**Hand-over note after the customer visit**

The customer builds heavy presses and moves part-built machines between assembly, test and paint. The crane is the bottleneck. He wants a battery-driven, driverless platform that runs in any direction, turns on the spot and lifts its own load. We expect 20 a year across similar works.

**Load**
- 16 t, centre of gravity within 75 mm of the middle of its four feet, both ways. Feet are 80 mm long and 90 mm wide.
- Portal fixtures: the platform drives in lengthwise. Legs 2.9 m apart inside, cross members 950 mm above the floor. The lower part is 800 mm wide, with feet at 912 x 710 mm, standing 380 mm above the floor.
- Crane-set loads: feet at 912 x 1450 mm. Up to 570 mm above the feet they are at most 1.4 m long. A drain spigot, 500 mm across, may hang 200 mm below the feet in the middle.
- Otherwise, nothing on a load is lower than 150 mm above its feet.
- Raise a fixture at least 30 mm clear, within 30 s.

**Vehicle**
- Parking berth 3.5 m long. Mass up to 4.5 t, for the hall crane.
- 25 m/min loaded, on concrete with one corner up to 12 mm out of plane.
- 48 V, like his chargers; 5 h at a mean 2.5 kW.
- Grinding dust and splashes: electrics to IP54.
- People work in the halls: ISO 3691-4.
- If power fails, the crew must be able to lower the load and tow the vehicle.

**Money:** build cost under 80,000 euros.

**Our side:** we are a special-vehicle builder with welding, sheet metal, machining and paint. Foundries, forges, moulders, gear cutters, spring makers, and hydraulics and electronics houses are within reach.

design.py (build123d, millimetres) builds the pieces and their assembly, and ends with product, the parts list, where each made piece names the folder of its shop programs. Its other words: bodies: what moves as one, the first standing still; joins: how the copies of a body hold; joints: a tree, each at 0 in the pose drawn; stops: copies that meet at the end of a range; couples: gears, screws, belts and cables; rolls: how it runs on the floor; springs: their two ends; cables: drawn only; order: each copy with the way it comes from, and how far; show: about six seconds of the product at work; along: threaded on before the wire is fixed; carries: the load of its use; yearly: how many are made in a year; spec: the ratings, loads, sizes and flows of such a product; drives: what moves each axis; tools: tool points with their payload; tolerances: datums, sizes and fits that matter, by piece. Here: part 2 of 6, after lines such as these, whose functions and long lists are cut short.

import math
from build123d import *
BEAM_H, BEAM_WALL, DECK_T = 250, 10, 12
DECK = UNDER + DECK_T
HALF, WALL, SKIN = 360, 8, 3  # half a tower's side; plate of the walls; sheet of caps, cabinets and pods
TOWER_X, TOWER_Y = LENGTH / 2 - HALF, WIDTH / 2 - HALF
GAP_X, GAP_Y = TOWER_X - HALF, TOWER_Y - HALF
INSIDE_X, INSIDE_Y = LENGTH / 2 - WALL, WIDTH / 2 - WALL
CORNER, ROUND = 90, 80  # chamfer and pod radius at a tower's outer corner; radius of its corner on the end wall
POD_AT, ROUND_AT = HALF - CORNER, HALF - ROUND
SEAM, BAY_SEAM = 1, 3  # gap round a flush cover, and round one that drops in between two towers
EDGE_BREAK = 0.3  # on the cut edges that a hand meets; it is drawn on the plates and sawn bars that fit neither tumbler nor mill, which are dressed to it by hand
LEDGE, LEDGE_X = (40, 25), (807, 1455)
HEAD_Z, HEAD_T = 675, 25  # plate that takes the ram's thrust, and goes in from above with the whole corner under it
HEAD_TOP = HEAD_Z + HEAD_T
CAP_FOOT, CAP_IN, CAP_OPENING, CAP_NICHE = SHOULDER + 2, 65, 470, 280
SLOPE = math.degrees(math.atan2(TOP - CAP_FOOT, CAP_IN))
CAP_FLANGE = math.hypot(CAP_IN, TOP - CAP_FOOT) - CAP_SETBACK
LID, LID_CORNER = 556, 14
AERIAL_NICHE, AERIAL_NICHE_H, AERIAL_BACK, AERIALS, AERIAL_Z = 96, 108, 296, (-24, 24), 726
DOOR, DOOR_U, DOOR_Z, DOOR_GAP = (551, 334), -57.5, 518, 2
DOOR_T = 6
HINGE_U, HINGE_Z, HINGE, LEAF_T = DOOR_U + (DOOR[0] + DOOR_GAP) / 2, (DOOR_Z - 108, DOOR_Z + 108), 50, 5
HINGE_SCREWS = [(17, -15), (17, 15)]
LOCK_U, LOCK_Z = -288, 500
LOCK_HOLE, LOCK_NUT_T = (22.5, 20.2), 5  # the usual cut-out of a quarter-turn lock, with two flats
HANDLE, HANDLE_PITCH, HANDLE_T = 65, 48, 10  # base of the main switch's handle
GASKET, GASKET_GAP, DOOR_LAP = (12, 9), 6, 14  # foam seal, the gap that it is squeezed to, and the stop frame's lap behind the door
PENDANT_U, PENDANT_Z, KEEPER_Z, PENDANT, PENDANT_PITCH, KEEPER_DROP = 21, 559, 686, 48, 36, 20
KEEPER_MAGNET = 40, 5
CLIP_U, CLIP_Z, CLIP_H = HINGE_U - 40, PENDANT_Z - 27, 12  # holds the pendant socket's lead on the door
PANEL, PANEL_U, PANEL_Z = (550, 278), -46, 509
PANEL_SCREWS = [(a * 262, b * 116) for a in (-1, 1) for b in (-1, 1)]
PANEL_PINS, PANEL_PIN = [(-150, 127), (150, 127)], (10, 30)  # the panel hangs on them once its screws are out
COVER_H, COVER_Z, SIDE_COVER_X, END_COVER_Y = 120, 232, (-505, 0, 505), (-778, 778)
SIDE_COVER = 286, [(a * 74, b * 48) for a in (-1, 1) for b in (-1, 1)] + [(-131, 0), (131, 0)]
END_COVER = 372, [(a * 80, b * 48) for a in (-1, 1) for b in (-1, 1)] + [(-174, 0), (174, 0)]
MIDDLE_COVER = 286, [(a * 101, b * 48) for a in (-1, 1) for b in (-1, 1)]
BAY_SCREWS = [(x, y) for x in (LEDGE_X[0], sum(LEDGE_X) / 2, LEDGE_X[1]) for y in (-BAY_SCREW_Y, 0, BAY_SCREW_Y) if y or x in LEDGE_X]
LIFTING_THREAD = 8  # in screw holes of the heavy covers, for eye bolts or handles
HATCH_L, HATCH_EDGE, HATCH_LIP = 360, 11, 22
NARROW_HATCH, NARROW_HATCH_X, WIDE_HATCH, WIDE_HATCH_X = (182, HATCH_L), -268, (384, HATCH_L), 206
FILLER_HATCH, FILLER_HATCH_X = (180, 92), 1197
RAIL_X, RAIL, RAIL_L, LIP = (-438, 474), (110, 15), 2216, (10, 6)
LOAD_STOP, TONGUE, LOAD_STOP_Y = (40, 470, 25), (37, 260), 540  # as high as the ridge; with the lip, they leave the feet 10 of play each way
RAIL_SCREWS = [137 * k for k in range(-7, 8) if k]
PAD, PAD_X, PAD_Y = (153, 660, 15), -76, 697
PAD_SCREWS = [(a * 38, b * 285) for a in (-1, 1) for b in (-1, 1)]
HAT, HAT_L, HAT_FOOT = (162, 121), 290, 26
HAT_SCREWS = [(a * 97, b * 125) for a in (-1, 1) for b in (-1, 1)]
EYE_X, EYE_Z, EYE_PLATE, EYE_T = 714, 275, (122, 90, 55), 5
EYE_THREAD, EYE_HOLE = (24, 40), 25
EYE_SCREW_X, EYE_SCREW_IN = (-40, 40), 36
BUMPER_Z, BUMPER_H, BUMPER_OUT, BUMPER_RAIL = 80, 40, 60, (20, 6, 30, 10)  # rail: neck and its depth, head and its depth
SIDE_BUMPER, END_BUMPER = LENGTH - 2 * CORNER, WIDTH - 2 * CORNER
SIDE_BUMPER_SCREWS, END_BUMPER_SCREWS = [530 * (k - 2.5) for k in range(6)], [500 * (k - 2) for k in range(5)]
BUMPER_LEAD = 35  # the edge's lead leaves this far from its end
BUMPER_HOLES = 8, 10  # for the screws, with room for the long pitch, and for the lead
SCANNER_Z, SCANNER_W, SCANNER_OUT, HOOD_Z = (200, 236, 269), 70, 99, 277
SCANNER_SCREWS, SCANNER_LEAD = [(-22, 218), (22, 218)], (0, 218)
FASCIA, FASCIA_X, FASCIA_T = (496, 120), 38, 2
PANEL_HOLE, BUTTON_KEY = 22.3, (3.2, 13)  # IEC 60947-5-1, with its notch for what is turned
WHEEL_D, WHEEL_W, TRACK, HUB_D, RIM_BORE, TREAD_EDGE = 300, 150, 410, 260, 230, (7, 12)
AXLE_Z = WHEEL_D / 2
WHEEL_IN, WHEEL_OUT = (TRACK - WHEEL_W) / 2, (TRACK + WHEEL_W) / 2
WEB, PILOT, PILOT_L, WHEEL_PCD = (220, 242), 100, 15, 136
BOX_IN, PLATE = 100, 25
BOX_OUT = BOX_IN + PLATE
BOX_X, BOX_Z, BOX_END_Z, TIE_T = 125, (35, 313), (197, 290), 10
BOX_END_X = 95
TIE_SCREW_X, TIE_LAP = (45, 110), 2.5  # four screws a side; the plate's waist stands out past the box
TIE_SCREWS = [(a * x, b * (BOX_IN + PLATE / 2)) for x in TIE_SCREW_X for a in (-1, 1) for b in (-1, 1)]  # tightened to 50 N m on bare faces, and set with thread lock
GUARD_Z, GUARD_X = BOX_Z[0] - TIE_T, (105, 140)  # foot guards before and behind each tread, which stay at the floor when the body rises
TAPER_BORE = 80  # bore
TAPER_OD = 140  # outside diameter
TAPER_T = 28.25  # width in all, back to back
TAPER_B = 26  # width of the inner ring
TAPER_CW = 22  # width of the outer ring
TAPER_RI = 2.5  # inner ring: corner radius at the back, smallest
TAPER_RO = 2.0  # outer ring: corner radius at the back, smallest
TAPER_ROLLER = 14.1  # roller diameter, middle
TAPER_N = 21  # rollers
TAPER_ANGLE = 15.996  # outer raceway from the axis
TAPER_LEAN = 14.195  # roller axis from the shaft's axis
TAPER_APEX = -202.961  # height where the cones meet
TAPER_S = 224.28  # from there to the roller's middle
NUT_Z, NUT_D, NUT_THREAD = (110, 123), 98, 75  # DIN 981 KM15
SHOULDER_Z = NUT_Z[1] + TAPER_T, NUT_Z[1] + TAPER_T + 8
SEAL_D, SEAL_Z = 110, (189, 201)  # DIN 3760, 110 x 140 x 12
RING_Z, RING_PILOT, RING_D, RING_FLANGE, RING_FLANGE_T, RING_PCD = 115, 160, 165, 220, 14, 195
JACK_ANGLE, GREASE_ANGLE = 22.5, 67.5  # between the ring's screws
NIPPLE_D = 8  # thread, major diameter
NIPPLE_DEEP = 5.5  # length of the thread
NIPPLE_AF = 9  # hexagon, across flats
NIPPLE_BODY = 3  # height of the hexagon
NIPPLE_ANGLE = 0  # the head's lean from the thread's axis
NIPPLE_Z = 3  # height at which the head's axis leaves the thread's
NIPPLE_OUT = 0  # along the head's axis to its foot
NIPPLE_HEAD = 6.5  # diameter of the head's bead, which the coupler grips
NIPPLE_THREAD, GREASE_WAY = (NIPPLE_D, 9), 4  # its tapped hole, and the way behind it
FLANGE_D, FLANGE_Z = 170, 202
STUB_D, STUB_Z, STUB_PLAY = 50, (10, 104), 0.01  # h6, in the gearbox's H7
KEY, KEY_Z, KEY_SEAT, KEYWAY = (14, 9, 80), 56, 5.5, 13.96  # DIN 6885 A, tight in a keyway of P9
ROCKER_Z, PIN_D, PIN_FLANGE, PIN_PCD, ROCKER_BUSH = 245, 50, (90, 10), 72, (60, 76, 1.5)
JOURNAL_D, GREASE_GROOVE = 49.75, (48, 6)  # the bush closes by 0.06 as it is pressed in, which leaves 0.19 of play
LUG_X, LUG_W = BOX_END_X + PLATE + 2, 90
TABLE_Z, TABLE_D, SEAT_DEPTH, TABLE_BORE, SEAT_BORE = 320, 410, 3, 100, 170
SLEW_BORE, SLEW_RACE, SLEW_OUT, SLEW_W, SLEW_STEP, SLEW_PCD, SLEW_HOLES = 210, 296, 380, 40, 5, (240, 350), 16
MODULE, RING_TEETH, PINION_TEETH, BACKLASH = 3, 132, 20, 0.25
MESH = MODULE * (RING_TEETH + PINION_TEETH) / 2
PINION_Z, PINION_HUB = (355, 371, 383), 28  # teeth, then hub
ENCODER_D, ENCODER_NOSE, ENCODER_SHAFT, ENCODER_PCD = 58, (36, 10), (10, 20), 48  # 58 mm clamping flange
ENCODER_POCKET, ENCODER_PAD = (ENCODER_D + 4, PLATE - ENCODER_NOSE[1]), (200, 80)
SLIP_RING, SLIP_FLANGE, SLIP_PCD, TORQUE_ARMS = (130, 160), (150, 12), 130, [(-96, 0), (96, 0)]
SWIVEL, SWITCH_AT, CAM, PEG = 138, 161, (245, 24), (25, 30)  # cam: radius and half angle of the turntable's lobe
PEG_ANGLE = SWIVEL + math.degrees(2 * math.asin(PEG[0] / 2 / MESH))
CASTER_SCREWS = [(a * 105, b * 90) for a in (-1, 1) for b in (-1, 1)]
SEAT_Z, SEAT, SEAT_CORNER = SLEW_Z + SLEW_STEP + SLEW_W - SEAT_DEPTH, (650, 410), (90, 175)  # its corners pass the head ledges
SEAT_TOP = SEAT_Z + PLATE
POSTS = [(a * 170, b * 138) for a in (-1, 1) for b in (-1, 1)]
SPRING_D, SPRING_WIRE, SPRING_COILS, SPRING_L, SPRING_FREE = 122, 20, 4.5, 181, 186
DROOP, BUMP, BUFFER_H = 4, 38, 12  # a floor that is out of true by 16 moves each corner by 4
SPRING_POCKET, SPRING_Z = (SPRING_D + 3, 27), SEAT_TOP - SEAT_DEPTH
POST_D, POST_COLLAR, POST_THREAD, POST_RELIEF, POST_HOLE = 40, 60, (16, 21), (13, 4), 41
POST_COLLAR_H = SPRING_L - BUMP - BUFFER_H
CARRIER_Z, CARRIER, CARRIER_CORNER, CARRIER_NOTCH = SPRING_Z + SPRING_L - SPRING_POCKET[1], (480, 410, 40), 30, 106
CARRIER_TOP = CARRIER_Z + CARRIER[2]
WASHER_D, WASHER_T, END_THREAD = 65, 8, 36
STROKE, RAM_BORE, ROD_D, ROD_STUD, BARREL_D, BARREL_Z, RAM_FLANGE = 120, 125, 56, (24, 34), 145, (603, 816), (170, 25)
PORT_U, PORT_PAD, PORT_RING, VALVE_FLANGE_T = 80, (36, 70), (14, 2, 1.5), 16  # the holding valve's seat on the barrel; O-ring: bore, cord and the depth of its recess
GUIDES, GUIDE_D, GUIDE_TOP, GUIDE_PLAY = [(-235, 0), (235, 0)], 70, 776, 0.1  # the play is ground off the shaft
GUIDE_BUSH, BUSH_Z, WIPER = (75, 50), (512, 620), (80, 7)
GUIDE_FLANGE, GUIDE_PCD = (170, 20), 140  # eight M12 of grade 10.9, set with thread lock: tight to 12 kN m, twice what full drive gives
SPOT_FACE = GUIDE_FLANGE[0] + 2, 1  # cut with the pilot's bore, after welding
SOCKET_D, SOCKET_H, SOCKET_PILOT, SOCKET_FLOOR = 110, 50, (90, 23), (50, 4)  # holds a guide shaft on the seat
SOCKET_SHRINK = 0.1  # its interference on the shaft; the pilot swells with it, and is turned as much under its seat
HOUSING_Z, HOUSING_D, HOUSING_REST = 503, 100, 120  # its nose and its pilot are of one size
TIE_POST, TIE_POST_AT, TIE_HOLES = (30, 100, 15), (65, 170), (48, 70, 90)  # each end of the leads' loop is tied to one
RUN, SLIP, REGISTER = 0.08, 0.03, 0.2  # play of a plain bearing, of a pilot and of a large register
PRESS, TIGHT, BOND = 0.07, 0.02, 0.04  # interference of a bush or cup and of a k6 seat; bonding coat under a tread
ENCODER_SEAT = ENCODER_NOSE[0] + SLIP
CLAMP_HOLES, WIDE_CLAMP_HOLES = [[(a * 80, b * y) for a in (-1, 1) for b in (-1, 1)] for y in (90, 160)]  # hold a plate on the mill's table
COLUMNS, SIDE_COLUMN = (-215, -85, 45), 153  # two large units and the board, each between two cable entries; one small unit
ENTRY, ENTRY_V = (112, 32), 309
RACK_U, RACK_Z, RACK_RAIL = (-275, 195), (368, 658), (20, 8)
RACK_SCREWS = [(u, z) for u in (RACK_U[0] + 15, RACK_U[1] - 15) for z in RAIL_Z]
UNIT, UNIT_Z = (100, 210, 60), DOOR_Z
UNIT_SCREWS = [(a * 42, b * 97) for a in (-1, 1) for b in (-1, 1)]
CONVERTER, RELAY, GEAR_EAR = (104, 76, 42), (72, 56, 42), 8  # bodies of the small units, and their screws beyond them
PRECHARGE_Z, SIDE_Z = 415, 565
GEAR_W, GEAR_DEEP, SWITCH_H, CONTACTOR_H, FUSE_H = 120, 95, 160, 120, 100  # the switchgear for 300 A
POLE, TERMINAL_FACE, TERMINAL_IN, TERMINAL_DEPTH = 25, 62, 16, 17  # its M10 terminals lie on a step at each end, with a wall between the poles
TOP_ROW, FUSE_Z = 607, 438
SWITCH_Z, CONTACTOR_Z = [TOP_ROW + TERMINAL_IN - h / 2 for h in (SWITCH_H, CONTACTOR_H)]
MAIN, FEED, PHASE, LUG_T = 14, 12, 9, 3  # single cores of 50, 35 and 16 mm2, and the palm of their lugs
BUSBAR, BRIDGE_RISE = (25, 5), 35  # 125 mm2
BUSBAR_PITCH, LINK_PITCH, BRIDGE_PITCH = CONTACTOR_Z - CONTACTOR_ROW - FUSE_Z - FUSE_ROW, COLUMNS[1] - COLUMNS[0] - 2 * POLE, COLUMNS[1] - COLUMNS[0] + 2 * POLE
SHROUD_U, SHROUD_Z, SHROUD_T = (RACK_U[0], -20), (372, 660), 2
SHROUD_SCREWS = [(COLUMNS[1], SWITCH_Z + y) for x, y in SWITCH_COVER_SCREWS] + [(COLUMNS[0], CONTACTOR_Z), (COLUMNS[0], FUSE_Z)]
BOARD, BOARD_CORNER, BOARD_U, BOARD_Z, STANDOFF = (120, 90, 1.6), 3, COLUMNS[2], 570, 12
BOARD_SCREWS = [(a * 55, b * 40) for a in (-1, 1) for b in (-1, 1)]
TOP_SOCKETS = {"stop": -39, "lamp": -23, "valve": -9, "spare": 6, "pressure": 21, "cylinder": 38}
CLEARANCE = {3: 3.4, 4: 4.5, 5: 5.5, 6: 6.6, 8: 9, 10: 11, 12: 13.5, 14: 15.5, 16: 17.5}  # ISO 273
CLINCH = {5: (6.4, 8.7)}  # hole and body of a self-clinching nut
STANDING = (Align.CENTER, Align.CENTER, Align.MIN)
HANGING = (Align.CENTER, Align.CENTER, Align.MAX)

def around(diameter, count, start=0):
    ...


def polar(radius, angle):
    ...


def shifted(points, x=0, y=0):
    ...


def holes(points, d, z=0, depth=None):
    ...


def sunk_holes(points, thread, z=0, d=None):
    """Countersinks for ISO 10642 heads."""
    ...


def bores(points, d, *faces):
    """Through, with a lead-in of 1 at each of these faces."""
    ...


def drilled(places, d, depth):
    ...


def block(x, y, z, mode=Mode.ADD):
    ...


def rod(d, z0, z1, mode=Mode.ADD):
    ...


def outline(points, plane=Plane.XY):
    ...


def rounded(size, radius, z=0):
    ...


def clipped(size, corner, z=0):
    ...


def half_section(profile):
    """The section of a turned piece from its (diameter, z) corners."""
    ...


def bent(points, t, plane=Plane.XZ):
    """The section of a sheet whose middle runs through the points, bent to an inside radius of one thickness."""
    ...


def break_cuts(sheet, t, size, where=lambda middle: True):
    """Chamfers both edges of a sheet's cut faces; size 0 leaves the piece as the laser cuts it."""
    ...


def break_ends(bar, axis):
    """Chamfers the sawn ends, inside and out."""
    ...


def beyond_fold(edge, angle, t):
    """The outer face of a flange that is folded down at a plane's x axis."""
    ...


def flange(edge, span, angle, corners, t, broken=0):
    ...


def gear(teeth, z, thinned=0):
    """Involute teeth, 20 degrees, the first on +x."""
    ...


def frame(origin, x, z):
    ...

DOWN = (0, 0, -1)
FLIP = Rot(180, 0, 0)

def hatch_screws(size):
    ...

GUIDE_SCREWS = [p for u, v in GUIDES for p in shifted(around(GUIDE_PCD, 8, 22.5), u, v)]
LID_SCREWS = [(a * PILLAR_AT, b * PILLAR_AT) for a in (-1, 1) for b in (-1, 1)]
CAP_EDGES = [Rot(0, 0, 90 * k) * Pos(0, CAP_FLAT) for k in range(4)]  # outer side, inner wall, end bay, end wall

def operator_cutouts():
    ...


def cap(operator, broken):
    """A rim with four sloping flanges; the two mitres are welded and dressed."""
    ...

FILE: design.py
def make_left_cap(broken=EDGE_BREAK):
    return mirror(cap(False, broken), Plane.YZ)


def make_operator_cap(broken=EDGE_BREAK):
    return cap(True, broken)


def make_cap_corner():
    """A quarter of a cone between two flanges of a cap; z = 0 is the cap's top."""
    face = beyond_fold(CAP_EDGES[0], SLOPE, SKIN)
    corners = [(face * Pos(0, s, z)).position for s, z in ((-2, 0), (CAP_FLANGE, 0), (CAP_FLANGE + 0.2, -SKIN), (-1.8, -SKIN))]  # edges as trimmed
    with BuildPart() as corner:
        revolve(outline([(p.Y - ROUND_AT, p.Z) for p in corners], Plane.XZ), Axis.Z, 90)
    return corner.part


def make_aerial_niche():
    """A back with two cheeks, welded behind the notch in the operator's cap; y is the height above the cap's foot."""
    half, height = AERIAL_NICHE / 2 - SKIN, 90
    reach = lambda y: HALF - AERIAL_BACK - SKIN / math.sin(math.radians(SLOPE)) - y / math.tan(math.radians(SLOPE)) - SKIN
    with BuildPart() as niche:
        block((-half, half), (0, height), (-SKIN, 0))
        for side in (-1, 1):
            edge = frame((side * half, 0, -SKIN), (0, side, 0), DOWN)
            add(flange(edge, sorted((0, side * height)), 90, [(0, 0), (side * height, 0), (side * height, reach(height)), (0, reach(0))], SKIN))
        holes([(v, AERIAL_Z - CAP_FOOT) for v in AERIALS], CLEARANCE[6])
    return niche.part


def make_fascia():
    with BuildPart() as plate:
        with Locations((FASCIA_X, 0)):
            Box(*FASCIA, FASCIA_T, align=STANDING)
        fillet(plate.edges().filter_by(Axis.Z), 4)
        extrude(operator_cutouts(), FASCIA_T, mode=Mode.SUBTRACT)
    return plate.part


def make_lid():
    with BuildPart() as lid:
        extrude(clipped((LID, LID), LID_CORNER), SKIN)
        holes(LID_SCREWS, CLEARANCE[8])
    return lid.part


PENDANT_SCREWS = [(a * PENDANT_PITCH / 2, b * PENDANT_PITCH / 2) for a in (-1, 1) for b in (-1, 1)]
KEEPER_SCREWS = [(a * PENDANT_PITCH / 2, -KEEPER_DROP) for a in (-1, 1)]
HANDLE_SCREWS = [(a * HANDLE_PITCH / 2, b * HANDLE_PITCH / 2) for a in (-1, 1) for b in (-1, 1)]


def with_flats(d, across):
    with BuildSketch() as sketch:
        Circle(d / 2)
        Rectangle(across, d + 1, mode=Mode.INTERSECT)
    return sketch.sketch


def on_door_face(hand, u, z):
    return hand * (DOOR_U - u), z - DOOR_Z


def hinge_holes(hand):
    return [on_door_face(hand, HINGE_U - x, z + y) for z in HINGE_Z for x, y in HINGE_SCREWS]


def door(hand, operator=False, main_switch=False):
    """A flat plate, which meets the gasket all round; seen from outside, hand 1 has its hinges on the left."""
    at = lambda u, z: on_door_face(hand, u, z)
    with BuildPart() as plate:
        extrude(rounded(DOOR, 2), -DOOR_T)
        holes(hinge_holes(hand), 5)
        extrude(Pos(*at(LOCK_U, LOCK_Z)) * with_flats(*LOCK_HOLE), -DOOR_T, mode=Mode.SUBTRACT)
        if main_switch:  # for its handle
            holes([at(COLUMNS[1], SWITCH_Z)], PANEL_HOLE)
            holes(shifted(HANDLE_SCREWS, *at(COLUMNS[1], SWITCH_Z)), CLEARANCE[4])
        if operator:
            holes([at(PENDANT_U, PENDANT_Z)], 25)
            holes(shifted(PENDANT_SCREWS, *at(PENDANT_U, PENDANT_Z)) + shifted(KEEPER_SCREWS, *at(PENDANT_U, KEEPER_Z)), 4)
    return plate.part


def make_right_door():
    return door(1, main_switch=True)


def make_left_door():
    return door(-1)


def make_operator_door():
    return door(1, True)


def make_pendant_keeper():
    """Carries the magnet on which the hand pendant is hung."""
    with BuildPart() as plate:
        extrude(rounded((PENDANT, 2 * KEEPER_DROP + 12), 3), SKIN)
        holes(KEEPER_SCREWS, CLEARANCE[4])
    return plate.part


def flush_cover(w, h, screws):
    with BuildPart() as cover:
        extrude(rounded((w, h), 4), -WALL)
        sunk_holes(screws, 6)
    return cover.part


def make_side_cover():
    return flush_cover(SIDE_COVER[0], COVER_H, SIDE_COVER[1])


def make_end_cover():
    return flush_cover(END_COVER[0], COVER_H, END_COVER[1])


def make_middle_cover():
    return flush_cover(MIDDLE_COVER[0], COVER_H, MIDDLE_COVER[1])


def make_service_panel():
    """Two handles screw into the upper holes, and draw it off its pins."""
    with BuildPart() as panel:
        extrude(rounded(PANEL, 4), -WALL)
        sunk_holes([(x, y) for x, y in PANEL_SCREWS if y < 0], 6)
        sunk_holes([(x, y) for x, y in PANEL_SCREWS if y > 0], 6, d=LIFTING_THREAD)
    return panel.part


def make_panel_pin():
    with BuildPart() as pin:
        Cylinder(PANEL_PIN[0] / 2, PANEL_PIN[1], align=HANGING)
    return pin.part


def bay_cover(filler, broken):
    """60 kg: it is hoisted by eye bolts in its four corner holes, where they take 140 kg each."""
    x0, x1 = BAY_SEAM, INSIDE_X - GAP_X - BAY_SEAM
    corners = [(x, y) for x, y in BAY_SCREWS if y and x in LEDGE_X]
    with BuildPart() as cover:
        with BuildSketch():
            with Locations(((x0 + x1) / 2, 0)):
                Rectangle(x1 - x0, 2 * (GAP_Y + 30))
            with Locations(*[(0, s * TOWER_Y) for s in (-1, 1)]):  # clear of the two towers
                RectangleRounded(4 * HALF + 2 * BAY_SEAM, 2 * (HALF + BAY_SEAM), ROUND + BAY_SEAM, mode=Mode.SUBTRACT)
            if filler:
                with Locations((FILLER_HATCH_X - GAP_X, 0)):
                    RectangleRounded(FILLER_HATCH[0] - 2 * HATCH_LIP, FILLER_HATCH[1] - HATCH_LIP, 15, mode=Mode.SUBTRACT)
        extrude(amount=-DECK_T)
        break_cuts(cover, DECK_T, broken)
        sunk_holes(shifted([p for p in BAY_SCREWS if p not in corners], -GAP_X), 6)
        sunk_holes(shifted(corners, -GAP_X), 6, d=LIFTING_THREAD)
        if filler:
            holes(shifted(hatch_screws(FILLER_HATCH), FILLER_HATCH_X - GAP_X), 4)
    return cover.part


def make_battery_cover(broken=EDGE_BREAK):
    return bay_cover(False, broken)


def make_pump_cover(broken=EDGE_BREAK):
    return bay_cover(True, broken)


def hatch(size):
    with BuildPart() as cover:
        extrude(rounded(size, 3), -SKIN)
        sunk_holes(hatch_screws(size), 4)
    return cover.part


def make_narrow_hatch():
    return hatch(NARROW_HATCH)


def make_wide_hatch():
    return hatch(WIDE_HATCH)


def make_filler_hatch():
    return hatch(FILLER_HATCH)


# ================================================================ fittings on the deck and the walls
def make_load_rail():
    with BuildPart() as rail:
        Box(RAIL[0], RAIL_L, RAIL[1], align=HANGING)
        break_ends(rail, Axis.Y)
        sunk_holes([(0, y) for y in RAIL_SCREWS], 8)
    return rail.part


def make_rail_lip():
    with BuildPart() as lip:
        Box(LIP[0], RAIL_L, LIP[1], align=STANDING)
        break_ends(lip, Axis.Y)
    return lip.part


def make_load_stop():
    """Its tongue lies on the rail between the places of portal and crane-set feet, and its arms stand ahead of both."""
    (deep, length, t), (tongue, w), edge = LOAD_STOP, TONGUE, RAIL[0] / 2
    with BuildPart() as plate:
        block((edge, edge + deep), (-length / 2, length / 2), (0, t))
        block((edge - tongue, edge), (-w / 2, w / 2), (0, t))
        fillet(plate.edges().filter_by(Axis.Z), 3)
    return plate.part


def make_centre_pad():
    with BuildPart() as pad:
        extrude(rounded(PAD, 3), -PAD[2])
        sunk_holes(PAD_SCREWS, 8)
    return pad.part


def make_channel_cover():
    x, top, t = (HAT[0] - SKIN) / 2, HAT[1] - SKIN / 2, SKIN / 2
    toe = HAT[0] / 2 + HAT_FOOT
    with BuildPart() as hat:
        extrude(bent([(-toe, t), (-x, t), (-x, top), (x, top), (x, t), (toe, t)], SKIN), HAT_L / 2, both=True)
        holes(HAT_SCREWS, CLEARANCE[6])
    return hat.part


def make_eye_plate():
    """An angle over the deck's edge, which is the x axis; -y is outside."""
    w, down, over = EYE_PLATE
    t = EYE_T / 2
    with BuildPart() as plate:
        extrude(bent([(-t, EYE_T - down), (-t, t), (over - EYE_T, t)], EYE_T, Plane.YZ), w / 2, both=True)
        drilled([frame((0, -EYE_T, EYE_Z - DECK), (1, 0, 0), (0, -1, 0))], EYE_HOLE, EYE_T)
        holes([(x, EYE_SCREW_IN) for x in EYE_SCREW_X], CLEARANCE[6])
    return plate.part


def rail_section(play=0):
    neck, step, head, deep = BUMPER_RAIL
    side = [(neck / 2 + play, 0), (neck / 2 + play, step - play), (head / 2 + play, step - play), (head / 2 + play, deep + play)]
    return side + [(-y, z) for y, z in side[::-1]]


def bumper_rail(length, screws, lead_end):
    with BuildPart() as rail:
        extrude(outline(rail_section(), Plane.YZ), length / 2, both=True)
        break_ends(rail, Axis.X)
        sunk_holes([(x, 0) for x in screws], 6, BUMPER_RAIL[3], BUMPER_HOLES[0])
        holes([(lead_end * (length / 2 - BUMPER_LEAD), 0)], BUMPER_HOLES[1])
    return rail.part


def make_side_bumper_rail():
    return bumper_rail(SIDE_BUMPER, SIDE_BUMPER_SCREWS, -1)


def make_end_bumper_rail():
    return bumper_rail(END_BUMPER, END_BUMPER_SCREWS, 1)


def make_scanner_hood():
    t = SKIN / 2
    with BuildPart() as hood:
        extrude(bent([(SCANNER_Z[0], t), (HOOD_Z - t, t), (HOOD_Z - t, SCANNER_OUT)], SKIN, Plane.YZ), SCANNER_W / 2, both=True)
        holes(SCANNER_SCREWS, CLEARANCE[5])
        holes([SCANNER_LEAD], 16)
    return hood.part


# ================================================================ lift and suspension
def make_carrier():
    """Hangs on the ram's rod and stands on the springs; it bears no side load."""
    with BuildPart() as plate:
        extrude(clipped(CARRIER, CARRIER_CORNER), -CARRIER[2])
        holes(GUIDES, CARRIER_NOTCH)
        drilled([Pos(x, y, -CARRIER[2]) * FLIP for x, y in POSTS], *SPRING_POCKET)
        holes([(0, 0)], ROD_STUD[0])
        holes(POSTS, POST_HOLE)
        holes(CLAMP_HOLES, CLEARANCE[8])
    return plate.part


SOCKET_Z = SEAT_TOP - SPOT_FACE[1]
SHAFT_END, SHAFT_L, SOCKET_BORE = SOCKET_FLOOR[1] - SOCKET_PILOT[1], GUIDE_TOP - SOCKET_Z, GUIDE_D - SOCKET_SHRINK


def make_guide_shaft():
    """Stands on the seat, and leads the wheels' pull and the castor's trail straight into the head plate."""
    d = GUIDE_D - GUIDE_PLAY
    with BuildPart() as shaft:
        revolve(half_section([(0, SHAFT_END), (GUIDE_D - 2, SHAFT_END), (GUIDE_D, SHAFT_END + 2), (GUIDE_D, SOCKET_H), (d, SOCKET_H), (d, SHAFT_L - 4), (d - 3, SHAFT_L), (0, SHAFT_L)]), Axis.Z)
    return shaft.part


def make_shaft_socket():
    """Shrunk on to the shaft's foot at 250 C."""
    (d, t), pilot, low = GUIDE_FLANGE, SOCKET_PILOT[0] - SOCKET_SHRINK, -SOCKET_PILOT[1]
    with BuildPart() as part:
        revolve(half_section([(SOCKET_FLOOR[0], low), (pilot - 2, low), (pilot, low + 1), (pilot, 0), (d, 0), (d, t), (SOCKET_D, t), (SOCKET_D, SOCKET_H - 1), (SOCKET_D - 2, SOCKET_H),
                              (SOCKET_BORE + 2, SOCKET_H), (SOCKET_BORE, SOCKET_H - 1), (SOCKET_BORE, SHAFT_END), (SOCKET_FLOOR[0], SHAFT_END)]), Axis.Z)
        holes(around(GUIDE_PCD, 8, 22.5), CLEARANCE[12])
    return part.part


REST_Z, HOUSING_SEAT, HOUSING_L = CARRIER_TOP - HOUSING_Z, HEAD_Z + SPOT_FACE[1] - HOUSING_Z, HEAD_TOP - HOUSING_Z


def make_guide_housing():
    """Its nose reaches down through the carrier, and its shoulder is the rest on which the lowered body stands."""
    (d, t), pilot, bore, top = GUIDE_FLANGE, HOUSING_D - SLIP, GUIDE_BUSH[0], HOUSING_L
    with BuildPart() as housing:
        revolve(half_section([(HOUSING_D - 2, 0), (HOUSING_D, 1), (HOUSING_D, REST_Z), (HOUSING_REST, REST_Z), (HOUSING_REST, HOUSING_SEAT - t), (d, HOUSING_SEAT - t), (d, HOUSING_SEAT),
                              (pilot, HOUSING_SEAT), (pilot, top - 1), (pilot - 2, top), (bore + 2, top), (bore, top - 1), (bore, WIPER[1] + 1), (bore + 2, WIPER[1]), WIPER,
                              (WIPER[0], 0.5), (WIPER[0] + 1, 0)]), Axis.Z)
        holes(around(GUIDE_PCD, 8, 22.5), CLEARANCE[12])
    return housing.part


def make_post_washer():
    with BuildPart() as washer:
        Cylinder(WASHER_D / 2, WASHER_T, align=STANDING)
        Hole(CLEARANCE[16] / 2)
    return washer.part


POST_TOP = CARRIER_TOP + DROOP - SPRING_Z
TOMMY_HOLE = 12  # a bar through the collar tightens the post


def make_spring_post():
    """A buffer on its shoulder ends the bump, and its washer the droop; the stud is set with thread lock."""
    (d, length), (neck, relief) = POST_THREAD, POST_RELIEF
    with BuildPart() as post:
        revolve(half_section([(0, -length), (d - 3, -length), (d, 1.5 - length), (d, -relief), (neck, -relief), (neck, 0), (POST_COLLAR, 0), (POST_COLLAR, POST_COLLAR_H),
                              (POST_D, POST_COLLAR_H), (POST_D, POST_TOP - 1), (POST_D - 2, POST_TOP), (0, POST_TOP)]), Axis.Z)
        rod(16, POST_TOP - END_THREAD, POST_TOP, Mode.SUBTRACT)
        drilled([frame((0, POST_COLLAR / 2, POST_COLLAR_H / 2), (1, 0, 0), (0, 1, 0))], TOMMY_HOLE, POST_COLLAR)
    return post.part


def flanged_bush(bore, d, length, flange_d, flange_t):
    """The flange lies under z = 0."""
    with BuildPart() as bush:
        revolve(half_section([(bore + 1, -flange_t), (flange_d, -flange_t), (flange_d, 0), (d + PRESS, 0), (d + PRESS, length - 1), (d - 1, length),
                              (bore + 1, length), (bore, length - 0.5), (bore, 0.5 - flange_t)]), Axis.Z)
    return bush.part


def make_suspension_spring():
    # 341 N/mm, and 620 MPa at full bump; its closed ends are ground flat
    with BuildPart() as spring:
        Cylinder(SPRING_D / 2, SPRING_L, align=STANDING)
        Hole(SPRING_D / 2 - SPRING_WIRE, 2 * SPRING_L)
    return spring.part


def seat_outline():
    (u, v), (short, long) = [size / 2 for size in SEAT], SEAT_CORNER
    end = [(u - short, -v), (u, long - v), (u, v - long), (u - short, v)]
    return outline(end + [(-x, -y) for x, y in end])


def seat_holes():
    holes([(0, 0)], SEAT_BORE)
    drilled([(x, y, 0) for x, y in POSTS], SPRING_POCKET[0], SEAT_DEPTH)
    holes(POSTS, POST_THREAD[0])
    drilled([(x, y, 0) for x, y in GUIDES], *SPOT_FACE)
    bores(GUIDES, SOCKET_PILOT[0], Pos(0, 0, -SPOT_FACE[1]))
    holes(GUIDE_SCREWS, 12)
    holes(WIDE_CLAMP_HOLES, CLEARANCE[8])


def make_caster_seat():
    with BuildPart() as plate:
        extrude(seat_outline(), -PLATE)
        seat_holes()
        holes(CASTER_SCREWS, CLEARANCE[16])
    return plate.part


SWITCHES, FIXED_PEGS = [[polar(MESH, 90 + s * angle) for s in (-1, 1)] for angle in (SWITCH_AT, PEG_ANGLE)]
ENCODER_SCREWS = around(ENCODER_PCD, 3, -90)
INNER_SEAT, OUTER_SEAT = (SLEW_BORE - REGISTER, SLEW_RACE + 2), (SLEW_RACE - 2, SLEW_OUT + REGISTER)


def ring_seat(diameters, z):
    with BuildSketch(Plane.XY.offset(z)) as sketch:
        Circle(diameters[1] / 2)
        Circle(diameters[0] / 2, mode=Mode.SUBTRACT)
    return sketch.sketch


def make_drive_seat():
    with BuildPart() as plate:
        extrude(seat_outline(), -PLATE)
        extrude(Pos(0, -MESH) * rounded(ENCODER_PAD, 15), -PLATE)  # carries encoder and limit switches, behind the service panel
        extrude(ring_seat(INNER_SEAT, -PLATE), SEAT_DEPTH, mode=Mode.SUBTRACT)
        seat_holes()
        holes(around(SLEW_PCD[0], SLEW_HOLES), CLEARANCE[12])
        drilled([(0, -MESH, 0)], *ENCODER_POCKET)
        holes([(0, -MESH)], ENCODER_SEAT)
        holes(shifted(ENCODER_SCREWS, 0, -MESH), CLEARANCE[4])
        holes(SWITCHES, 18)
        holes(TORQUE_ARMS, 6, depth=15)
    return plate.part


def make_tie_post():
    with BuildPart() as post:
        block((-TIE_POST[0] / 2, TIE_POST[0] / 2), (0, TIE_POST[1]), (-TIE_POST[2], 0))
        holes([(0, y) for y in TIE_HOLES], 8)
    return post.part


# ================================================================ drive unit
def make_turntable():
    with BuildPart() as plate:
        with BuildSketch():
            Circle(TABLE_D / 2)
            with BuildLine():  # the lobe carries the stop peg, and its flanks trip the limit switches
                CenterArc((0, 0), CAM[0], 90 - CAM[1], 2 * CAM[1])
                Polyline(polar(CAM[0], 90 + CAM[1]), (0, 0), polar(CAM[0], 90 - CAM[1]))
            make_face()
        extrude(amount=-PLATE)
        extrude(ring_seat(OUTER_SEAT, 0), -SEAT_DEPTH, mode=Mode.SUBTRACT)
        holes([(0, 0)], TABLE_BORE)
        holes(around(SLEW_PCD[1], SLEW_HOLES), 12)
        holes(around(SLIP_PCD, 4), CLEARANCE[6])
        holes(CLAMP_HOLES, CLEARANCE[8])
    return plate.part


def make_stop_peg():
    with BuildPart() as peg:
        Cylinder(PEG[0] / 2, PEG[1], align=STANDING)
    return peg.part


PIN_SCREWS = around(PIN_PCD, 3, 90)


def make_rocker_lug():
    with BuildPart() as lug:
        with BuildSketch():
            Circle(LUG_W / 2)
            Rectangle(LUG_W, TABLE_Z - ROCKER_Z, align=(Align.CENTER, Align.MIN))
        extrude(amount=-PLATE)
        bores([(0, 0)], PIN_D)
        holes(PIN_SCREWS, 8)
    return lug.part


PIN_L = LUG_X + PLATE - BOX_END_X
GROOVE_Z = [PLATE / 2 - PIN_L + s * GREASE_GROOVE[1] / 2 for s in (-1, 1)]


def make_rocker_pin():
    """Grease goes from the nipple in its flange to a groove in the middle of the bush."""
    d, step, middle = PIN_D - 2 * SLIP, 1 - PLATE, sum(GROOVE_Z) / 2
    with BuildPart() as pin:
        revolve(half_section([(0, -PIN_L), (JOURNAL_D - 2, -PIN_L), (JOURNAL_D, 2 - PIN_L), (JOURNAL_D, GROOVE_Z[0]), (GREASE_GROOVE[0], GROOVE_Z[0]), (GREASE_GROOVE[0], GROOVE_Z[1]),
                              (JOURNAL_D, GROOVE_Z[1]), (JOURNAL_D, step - 1), (d, step), (d, 0), (PIN_FLANGE[0], 0), PIN_FLANGE, (0, PIN_FLANGE[1])]), Axis.Z)
        holes(PIN_SCREWS, CLEARANCE[8])
        drilled([(0, 0, PIN_FLANGE[1])], *NIPPLE_THREAD)
        rod(GREASE_WAY, middle - GREASE_WAY, PIN_FLANGE[1], Mode.SUBTRACT)
        drilled([frame((PIN_D / 2, 0, middle), (0, 0, 1), (1, 0, 0))], GREASE_WAY - 1, PIN_D / 2)
    return pin.part


def make_rocker_bush():
    return flanged_bush(PIN_D, ROCKER_BUSH[0], PLATE - 0.5, *ROCKER_BUSH[1:])


RING_SCREWS, GEARBOX_SCREWS = around(RING_PCD, 4), around(RING_PCD, 4, 45)


def make_box_side():
    """The axle is its z axis."""
    with BuildPart() as plate:
        block((-BOX_X, BOX_X), (BOX_Z[0] - AXLE_Z, BOX_Z[1] - AXLE_Z), (-PLATE, 0))
        bores([(0, 0)], RING_PILOT)
        holes(RING_SCREWS, 12)
        holes(GEARBOX_SCREWS, CLEARANCE[12])
        holes(CLAMP_HOLES, CLEARANCE[8])
        drilled([frame((x, BOX_Z[0] - AXLE_Z, -PLATE / 2), (1, 0, 0), (0, -1, 0)) for x, y in TIE_SCREWS if y > 0], 10, 28)
    return plate.part


def make_box_end():
    with BuildPart() as plate:
        block((-BOX_IN, BOX_IN), (BOX_END_Z[0] - ROCKER_Z, BOX_END_Z[1] - ROCKER_Z), (-PLATE, 0))
        bores([(0, 0)], ROCKER_BUSH[0])
    return plate.part


def make_tie_plate():
    """Ties the box's sides, and its four arms push a foot away from the treads."""
    with BuildPart() as plate:
        with BuildSketch() as sketch:
            Rectangle(2 * GUARD_X[1], 2 * WHEEL_OUT)
            with Locations((0, -WHEEL_OUT), (0, WHEEL_OUT)):
                Rectangle(2 * GUARD_X[0], 2 * (WHEEL_OUT - BOX_OUT - TIE_LAP), mode=Mode.SUBTRACT)
            fillet(sketch.vertices(), 8)
        extrude(amount=-TIE_T)
        sunk_holes(TIE_SCREWS, 10)
    return plate.part


RING_NIPPLE = Rot(0, 0, GREASE_ANGLE) * frame((RING_D / 2, 0, sum(SHOULDER_Z) / 2), (0, 0, 1), (1, 0, 0))


def make_bearing_ring():
    """With the wheel off, it is greased at its nipple, and two screws in its jacking threads press the whole hub out of box and gearmotor."""
    pilot, seat, end = RING_PILOT - REGISTER, TAPER_OD - PRESS, SEAL_Z[1]
    face = BOX_OUT + RING_FLANGE_T
    with BuildPart() as ring:
        revolve(half_section([(seat + 2, RING_Z), (pilot - 2, RING_Z), (pilot, RING_Z + 1), (pilot, BOX_OUT), (RING_FLANGE, BOX_OUT), (RING_FLANGE, face), (RING_D, face), (RING_D, end - 1),
                              (RING_D - 2, end), (seat + 2, end), (seat, end - 1), (seat, SHOULDER_Z[1]), (seat - 12, SHOULDER_Z[1]), (seat - 12, SHOULDER_Z[0]), (seat, SHOULDER_Z[0]), (seat, RING_Z + 1)]), Axis.Z)
        holes(RING_SCREWS + GEARBOX_SCREWS, CLEARANCE[12], face, RING_FLANGE_T)
        holes(around(RING_PCD, 2, JACK_ANGLE), 12, face, RING_FLANGE_T)
        drilled([RING_NIPPLE], *NIPPLE_THREAD)
        drilled([RING_NIPPLE], GREASE_WAY, RING_D / 4)
    return ring.part


WHEEL_SCREWS = around(WHEEL_PCD, 8)
SPINDLE_BACK = SHOULDER_Z[1] + TAPER_T
THREAD_RELIEF = NUT_Z[1] - 3, NUT_Z[1] + 1

def make_wheel_spindle():
    stub, seat, pilot, (r0, r1) = STUB_D - STUB_PLAY, TAPER_BORE + TIGHT, PILOT - REGISTER, THREAD_RELIEF
    with BuildPart() as spindle:
        revolve(half_section([(0, STUB_Z[0] + 5), (5.8, STUB_Z[0]), (stub - 2, STUB_Z[0]), (stub, STUB_Z[0] + 1), (stub, STUB_Z[1]), (NUT_THREAD - 3, STUB_Z[1]), (NUT_THREAD, STUB_Z[1] + 1.5), (NUT_THREAD, r0),
                              (NUT_THREAD - 3, r0), (NUT_THREAD - 3, r1), (seat - 2, r1), (seat, r1 + 1), (seat, SPINDLE_BACK), (SEAL_D - 1, SPINDLE_BACK), (SEAL_D, SPINDLE_BACK + 1.5),
                              (SEAL_D, FLANGE_Z), (FLANGE_D, FLANGE_Z), (FLANGE_D, WEB[0]), (pilot, WEB[0]), (pilot, WEB[0] + PILOT_L - 1), (pilot - 2, WEB[0] + PILOT_L), (0, WEB[0] + PILOT_L)]), Axis.Z)
        holes(WHEEL_SCREWS, 14, WEB[0], WEB[0] - FLANGE_Z)
        with BuildSketch(Plane.YZ.offset(STUB_D / 2 - KEY_SEAT)):
            with Locations((0, KEY_Z)):
                SlotOverall(KEY[2], KEYWAY, rotation=90)
        extrude(amount=KEY[1], mode=Mode.SUBTRACT)
    return spindle.part


def make_wheel_hub():
    d = HUB_D - BOND
    with BuildPart() as hub:
        revolve(half_section([(RIM_BORE, WHEEL_IN), (d - 2, WHEEL_IN), (d, WHEEL_IN + 2), (d, WHEEL_OUT - 2), (d - 2, WHEEL_OUT), (RIM_BORE, WHEEL_OUT), (RIM_BORE, WEB[1]),
                              (PILOT, WEB[1]), (PILOT, WEB[0] + 1), (PILOT + 2, WEB[0]), (RIM_BORE, WEB[0])]), Axis.Z)
        holes(WHEEL_SCREWS, CLEARANCE[14], WEB[1], WEB[1] - WEB[0])
    return hub.part


GRUB_Z = (PINION_Z[1] + PINION_Z[2]) / 2


def make_encoder_pinion():
    with BuildPart() as pinion:
        extrude(gear(PINION_TEETH, 0, BACKLASH), PINION_Z[1] - PINION_Z[0], dir=(0, 0, 1))
        rod(PINION_HUB, 0, PINION_Z[2] - PINION_Z[0])
        Hole((ENCODER_SHAFT[0] + 0.02) / 2)
        drilled([frame((-PINION_HUB / 2, 0, GRUB_Z - PINION_Z[0]), (0, 0, 1), (-1, 0, 0))], 5, PINION_HUB / 2)
    return pinion.part


# ================================================================ electrics
def ears(body):
    return [(s * (body[0] / 2 + GEAR_EAR), 0) for s in (-1, 1)]


def upright(points):
    return [(y, x) for x, y in points]


UNIT_HOLES = [p for u in COLUMNS[:2] for p in shifted(UNIT_SCREWS, u, UNIT_Z)]
RELAY_HOLES = shifted(upright(ears(RELAY)), SIDE_COLUMN, SIDE_Z)
SWITCH_SCREWS, CONTACTOR_SCREWS = [[(a * (GEAR_W / 2 - 10), b * (h / 2 - 2 * TERMINAL_IN - 10)) for a in (-1, 1) for b in (-1, 1)] for h in (SWITCH_H, CONTACTOR_H)]
FUSE_SCREWS = [(a * (GEAR_W / 2 - 10), 0) for a in (-1, 1)]
POWER_HOLES = shifted(SWITCH_SCREWS, COLUMNS[1], SWITCH_Z) + shifted(CONTACTOR_SCREWS, COLUMNS[0], CONTACTOR_Z) + shifted(FUSE_SCREWS, COLUMNS[0], FUSE_Z)
POWER_HOLES += shifted(ears(RELAY), COLUMNS[1], PRECHARGE_Z) + shifted(upright(ears(CONVERTER)), SIDE_COLUMN, SIDE_Z)


def electrical_plate(screws):
    """Wired on the bench and put in through the door; x is u, y the height above the floor, and either face may be the front."""
    with BuildPart() as plate:
        block(RACK_U, RACK_Z, (-SKIN / 2, SKIN / 2))
        fillet(plate.edges().filter_by(Axis.Z), 5)
        holes(RACK_SCREWS, CLEARANCE[6])
        holes(shifted(BOARD_SCREWS, BOARD_U, BOARD_Z), 4.2)
        holes(screws, CLINCH[5][0])
    return plate.part


def make_drive_plate():
    return electrical_plate(UNIT_HOLES + RELAY_HOLES)


def make_power_plate():
    return electrical_plate(POWER_HOLES)


def bar_ends(pitch):
    return [(-pitch / 2, 0), (pitch / 2, 0)]


def busbar(pitch):
    with BuildPart() as bar:
        Box(pitch + BUSBAR[0], *BUSBAR, align=STANDING)
        holes(bar_ends(pitch), CLEARANCE[10])
    return bar.part


def make_busbar():
    """From the contactor down to the fuse block."""
    return busbar(BUSBAR_PITCH)


def make_plus_link():
    """From the main switch across to the contactor."""
    return busbar(LINK_PITCH)


def make_minus_link():
    """Passes over the plus link."""
    w, t = BUSBAR
    with BuildPart() as bar:
        with BuildSketch() as sketch:
            with Locations((0, BRIDGE_RISE / 2)):
                Rectangle(BRIDGE_PITCH + w, BRIDGE_RISE + w)
            Rectangle(BRIDGE_PITCH - w, 2 * BRIDGE_RISE - w, mode=Mode.SUBTRACT)
            fillet(sketch.vertices(), 5)
        extrude(amount=t)
        holes(bar_ends(BRIDGE_PITCH), CLEARANCE[10])
    return bar.part


def make_shroud():
    """Lies on the switchgear's housings, between every live terminal and the door; x is u, y the height above the floor."""
    with BuildPart() as sheet:
        block(SHROUD_U, SHROUD_Z, (-SHROUD_T, 0))
        fillet(sheet.edges().filter_by(Axis.Z), 8)
        holes([(COLUMNS[1], SWITCH_Z)], 16)
        holes(SHROUD_SCREWS, 5)
    return sheet.part


def make_corner_board():
    with BuildPart() as board:
        extrude(rounded(BOARD, BOARD_CORNER), BOARD[2])
        holes(BOARD_SCREWS, 3.2)
        holes([(TOP_SOCKETS["cylinder"], BOARD[1] / 2 - 4.32)], 3)  # for the peg of the Micro-Fit socket
    return board.part


# ================================================================ standard parts
def socket(across, z, depth):
    with BuildSketch(Plane.XY.offset(z)) as sketch:
        RegularPolygon(across / 2, 6, major_radius=False)
    return sketch.sketch, -depth


def cap_screw(d, length):
    head, key = {4: (7, 3), 5: (8.5, 4), 6: (10, 5), 8: (13, 6), 10: (16, 8), 12: (18, 10), 14: (21, 12), 16: (24, 14)}[d]
    with BuildPart() as screw:
        rod(d, -length, 0)
        rod(head, 0, d)
        extrude(*socket(key, d, 0.55 * d), mode=Mode.SUBTRACT)
    return screw.part


def sunk_screw(d, length):
    with BuildPart() as screw:
        revolve(half_section([(0, -length), (d, -length), (d, -0.62 * d), (2.24 * d, 0), (0, 0)]), Axis.Z)
        extrude(*socket({4: 2.5, 5: 3, 6: 4, 8: 5, 10: 6}[d], 0, 0.44 * d), mode=Mode.SUBTRACT)
    return screw.part


def button_screw(d, length):
    head, height, key = {3: (5.7, 1.65, 2), 4: (7.6, 2.2, 2.5), 6: (10.5, 3.3, 4), 8: (14, 4.4, 5)}[d]
    with BuildPart() as screw:
        revolve(half_section([(0, -length), (d, -length), (d, 0), (head, 0), (head, 0.15 * height), (0.8 * head, 0.65 * height), (1.25 * key, height), (0, height)]), Axis.Z)
        extrude(*socket(key, height, 0.6 * height), mode=Mode.SUBTRACT)
    return screw.part


def set_screw(d, length):
    with BuildPart() as screw:
        rod(d, -length, 0)
        extrude(*socket(d / 2, 0, 0.7 * d), mode=Mode.SUBTRACT)
    return screw.part


def sleeve(d, bore, z0, z1):
    with BuildPart() as part:
        rod(d, z0, z1)
        rod(bore, z0, z1, Mode.SUBTRACT)
    return part.part


def clinch_nut(d):
    hole, body = CLINCH[d]
    return turned([(d, -0.9), (hole, -0.9), (hole, 0), (body, 0), (body, 2), (d, 2)])


def make_aerial_nut():
    with BuildPart() as nut:
        extrude(*socket(10, 3, 3))
        rod(6, 0, 3, Mode.SUBTRACT)
    return nut.part


def make_lock_nut():
    with BuildPart() as nut:
        extrude(*socket(27, LOCK_NUT_T, LOCK_NUT_T))
        rod(22, 0, LOCK_NUT_T, Mode.SUBTRACT)
    return nut.part


def make_pendant_magnet():
    with BuildPart() as magnet:
        rod(KEEPER_MAGNET[0], 0, KEEPER_MAGNET[1])
    return magnet.part


def make_cable_clip():
    with BuildPart() as clip:
        extrude(rounded((20, 20), 2), 2)
        block((-6, 6), (-4, 4), (2, CLIP_H + 5))
        drilled([frame((0, 4, CLIP_H), (1, 0, 0), (0, 1, 0))], 5, 8)
    return clip.part


def turned(profile):
    with BuildPart() as part:
        revolve(half_section(profile), Axis.Z)
    return part.part


def make_taper_outer_ring():
    slope = math.tan(math.radians(TAPER_ANGLE))
    with BuildPart() as ring:
        Cylinder(TAPER_OD / 2, TAPER_CW, align=(Align.CENTER, Align.CENTER, Align.MIN))
        fillet(ring.edges().filter_by(GeomType.CIRCLE).sort_by(Axis.Z)[0], TAPER_RO)
        Cone(0.04 - TAPER_APEX * slope, 0.04 + (TAPER_CW - TAPER_APEX) * slope, TAPER_CW, align=(Align.CENTER, Align.CENTER, Align.MIN), mode=Mode.SUBTRACT)
    return ring.part


def make_taper_inner_ring():
    half = math.radians(TAPER_ANGLE - TAPER_LEAN)  # the roller's own taper
    slope = math.tan(math.radians(TAPER_LEAN) - half)
    long = 0.68 * TAPER_B
    low, high = TAPER_T - 0.87 * TAPER_B, TAPER_T - 0.19 * TAPER_B  # the raceway lies between two ribs
    r_low, r_high = (low - TAPER_APEX) * slope + 0.05, (high - TAPER_APEX) * slope + 0.05
    cage = (TAPER_BORE + TAPER_OD) / 4 + 0.2 * TAPER_ROLLER
    flare = 0.41 * TAPER_B * math.tan(math.radians(TAPER_LEAN))
    with BuildPart() as ring:
        with Locations((0, 0, (low + high) / 2)):
            Cone(cage - flare, cage + flare, 0.82 * TAPER_B)
            Cone(cage - flare - 0.12 * TAPER_ROLLER, cage + flare - 0.12 * TAPER_ROLLER, 0.82 * TAPER_B, mode=Mode.SUBTRACT)
        with Locations(*[Rot(0, 0, 360 * k / TAPER_N) * Pos(0, 0, TAPER_APEX) * Rot(0, TAPER_LEAN, 0) * Pos(0, 0, TAPER_S) for k in range(TAPER_N)]):
            Cone((TAPER_S - long / 2) * math.tan(half), (TAPER_S + long / 2) * math.tan(half), long)
        with BuildSketch(Plane.XZ):
            Polygon((TAPER_BORE / 2, TAPER_T - TAPER_B), (r_low + 0.12 * TAPER_ROLLER, TAPER_T - TAPER_B), (r_low + 0.12 * TAPER_ROLLER, low), (r_low, low), (r_high, high),
                    (r_high + 0.35 * TAPER_ROLLER, high), (r_high + 0.35 * TAPER_ROLLER, TAPER_T), (TAPER_BORE / 2, TAPER_T), align=None)
        revolve(axis=Axis.Z)
        fillet(ring.edges().filter_by(GeomType.CIRCLE).group_by(Axis.Z)[-1].sort_by(SortBy.RADIUS)[0], TAPER_RI)
    return ring.part


def make_spindle_nut():
    with BuildPart() as nut:
        rod(NUT_D, *NUT_Z)
        rod(NUT_THREAD, *NUT_Z, Mode.SUBTRACT)
        with PolarLocations(NUT_D / 2, 4):
            Box(7, 8, 2 * NUT_Z[1] + 2, mode=Mode.SUBTRACT)
    return nut.part


def make_spindle_key():
    with BuildPart() as key:
        with BuildSketch():
            SlotOverall(KEY[2], KEY[0])
        extrude(amount=KEY[1])
    return key.part


def tyre(bore, z0, z1, bevel=TREAD_EDGE):
    side, edge = bevel[0], WHEEL_D - 2 * bevel[1]
    return turned([(bore, z0), (edge, z0), (WHEEL_D, z0 + side), (WHEEL_D, z1 - side), (edge, z1), (bore, z1)])


def lug_reach(d):
    """From a lug's screw to the mouth of its barrel, for a core of this diameter."""
    return 3 * d


def cable_lug(d, screw):
    """Its barrel points to -y."""
    with BuildPart() as lug:
        extrude(Pos(0, -screw / 4) * rounded((2 * screw, 2.5 * screw), screw / 2), LUG_T)
        with Locations(frame((0, 0, d / 2), (1, 0, 0), (0, -1, 0))):
            rod(d, 1.2 * screw, lug_reach(d))
        holes([(0, 0)], screw + 0.5)
    return lug.part


def make_port_ring():
    bore, cord, _ = PORT_RING
    with BuildPart() as ring:
        Torus((bore + cord) / 2, cord / 2)
    return ring.part


def grommet(hole, wall):
    return turned([(hole - 4, 2), (hole + 6, 2), (hole + 6, 0), (hole + 0.6, 0), (hole + 0.6, -wall), (hole - 4, -wall)])


def make_slot_grommet():
    """Each lead is pushed through the membrane, which seals on it."""
    w, h = ENTRY
    with BuildPart() as entry:
        extrude(rounded((w + 6, h + 6), 11), 2)
        extrude(rounded((w + 0.6, h + 0.6), 8.3), -SKIN - 2)
        extrude(rounded((w - 3, h - 3), 6.5, 1), -SKIN - 3, mode=Mode.SUBTRACT)
    return entry.part


def make_door_gasket():
    w, h = [size + DOOR_GAP + 1 for size in DOOR]
    with BuildPart() as gasket:
        with BuildSketch():
            Rectangle(w, h)
            Rectangle(w - 2 * GASKET[0], h - 2 * GASKET[0], mode=Mode.SUBTRACT)
        extrude(amount=GASKET[1])
    return gasket.part


def make_nipple_nipple():
    lean = math.radians(NIPPLE_ANGLE)
    along = (math.sin(lean), 0, math.cos(lean))
    with BuildPart() as nipple:
        Cylinder(NIPPLE_D / 2, NIPPLE_DEEP, align=(Align.CENTER, Align.CENTER, Align.MAX))
        chamfer(nipple.edges().group_by(Axis.Z)[0], 0.6)
        with BuildSketch():
            RegularPolygon(NIPPLE_AF / 2, 6, major_radius=False, rotation=30)  # a flat faces +x
        extrude(amount=NIPPLE_BODY)
        with BuildSketch(Plane(origin=(0, 0, NIPPLE_Z), x_dir=(along[2], 0, -along[0]), z_dir=(0, -1, 0))):  # half the head
            f = NIPPLE_OUT
            Polygon((0, 0), (3, 0), (3, f), (2.45, f + 1.4), (2.45, f + 2.8), (NIPPLE_HEAD / 2, f + 3.8), (NIPPLE_HEAD / 2, f + 4.9), (1.6, f + 7.5), (0, f + 7.5), align=None)
        revolve(axis=Axis((0, 0, NIPPLE_Z), along))
        with Locations(Plane(origin=(0, 0, NIPPLE_Z), x_dir=(along[2], 0, -along[0]), z_dir=along).offset(NIPPLE_OUT + 7.5)):
            Cylinder(1, 1, mode=Mode.SUBTRACT)
            with Locations((0, 0, -0.9)):
                Sphere(0.9)  # the ball that closes it
        with Locations((0, 0, -NIPPLE_DEEP)):
            Cylinder(1.25, NIPPLE_DEEP + NIPPLE_Z, align=(Align.CENTER, Align.CENTER, Align.MIN), mode=Mode.SUBTRACT)
    return nipple.part


def make_eye_bolt():
    """The ring turns about its captive M24 screw into the sling's pull; drawn as one piece"""
    d, length = EYE_THREAD
    with BuildPart() as bolt:
        revolve(half_section([(0, -length), (d, -length), (d, 0), (50, 0), (50, 8), (30, 13), (30, 23), (0, 23)]), Axis.Z)
        with Locations(Location((0, 0, 45), (0, 90, 0))):
            Torus(35, 10)
        extrude(*socket(14, 23, 10), mode=Mode.SUBTRACT)
    return bolt.part


# ================================================================ bought units
MOTOR_AT, MOTOR_X, MOTOR_PLUGS = (-25, 34), (87, 255, 325), ((215, 50), (290, 26))  # down and outward from the axle; flange, brake, end; power and signal plug
PLUG_TOP = AXLE_Z + MOTOR_AT[0] + 82


def make_gearmotor_case():
    with BuildPart() as case:
        extrude(rounded((170, 180), 14, 2), BOX_IN - 2)
        with BuildSketch(Plane.YZ.offset(MOTOR_X[0])):
            with Locations(MOTOR_AT):
                RectangleRounded(130, 130, 16)
        extrude(amount=MOTOR_X[1] - MOTOR_X[0])
        block((80, MOTOR_X[0]), (-76, 36), (4, BOX_IN - 4))
        drum = frame((0, *MOTOR_AT), (0, 1, 0), (1, 0, 0))
        with Locations(drum):
            rod(116, *MOTOR_X[1:])
        for x, d in MOTOR_PLUGS:
            with Locations(frame((x, *MOTOR_AT), (1, 0, 0), (0, 1, 0))):
                rod(d, 50, PLUG_TOP - AXLE_Z - MOTOR_AT[0])
        rod(70.1, 8, BOX_IN - 4, Mode.SUBTRACT)
        rod(62.1, 8, BOX_IN, Mode.SUBTRACT)
        drilled([(x, y, BOX_IN) for x, y in GEARBOX_SCREWS], 12, 22)
    return case.part


def make_gearmotor_output():
    with BuildPart() as shaft:
        rod(70, 8.1, BOX_IN - 4.1)
        rod(62, 8.1, BOX_IN - 0.5)
        rod(STUB_D, 8, BOX_IN, Mode.SUBTRACT)
        block((0, STUB_D / 2 + 3.8), (-KEY[0] / 2 - 0.01, KEY[0] / 2 + 0.01), (8, BOX_IN), Mode.SUBTRACT)
    return shaft.part


SLEW_SINK = 13


def make_slewing_outer_ring():
    with BuildPart() as ring:
        extrude(gear(RING_TEETH, 10), SLEW_W - 10, dir=(0, 0, 1))
        rod(SLEW_OUT, 0, 10)
        revolve(half_section([(0, 0), (SLEW_RACE + 0.1, 0), (SLEW_RACE + 0.1, 12), (SLEW_RACE + 20.1, 22), (SLEW_RACE + 0.1, 32), (SLEW_RACE + 0.1, SLEW_W), (0, SLEW_W)]), Axis.Z, mode=Mode.SUBTRACT)
        with Locations(*[(x, y, SLEW_W) for x, y in around(SLEW_PCD[1], SLEW_HOLES)]):
            CounterBoreHole(CLEARANCE[12] / 2, 10, SLEW_SINK)
    return ring.part


def make_slewing_inner_ring():
    top = SLEW_STEP + SLEW_W
    with BuildPart() as ring:
        revolve(half_section([(SLEW_BORE, SLEW_STEP), (SLEW_RACE, SLEW_STEP), (SLEW_RACE, 12), (SLEW_RACE + 20, 22), (SLEW_RACE, 32), (SLEW_RACE, top), (SLEW_BORE + 1, top), (SLEW_BORE, top - 0.5)]), Axis.Z)
        holes(around(SLEW_PCD[0], SLEW_HOLES), 12)
    return ring.part


ENCODER_Z, ENCODER_L = SEAT_TOP - ENCODER_POCKET[1], 50
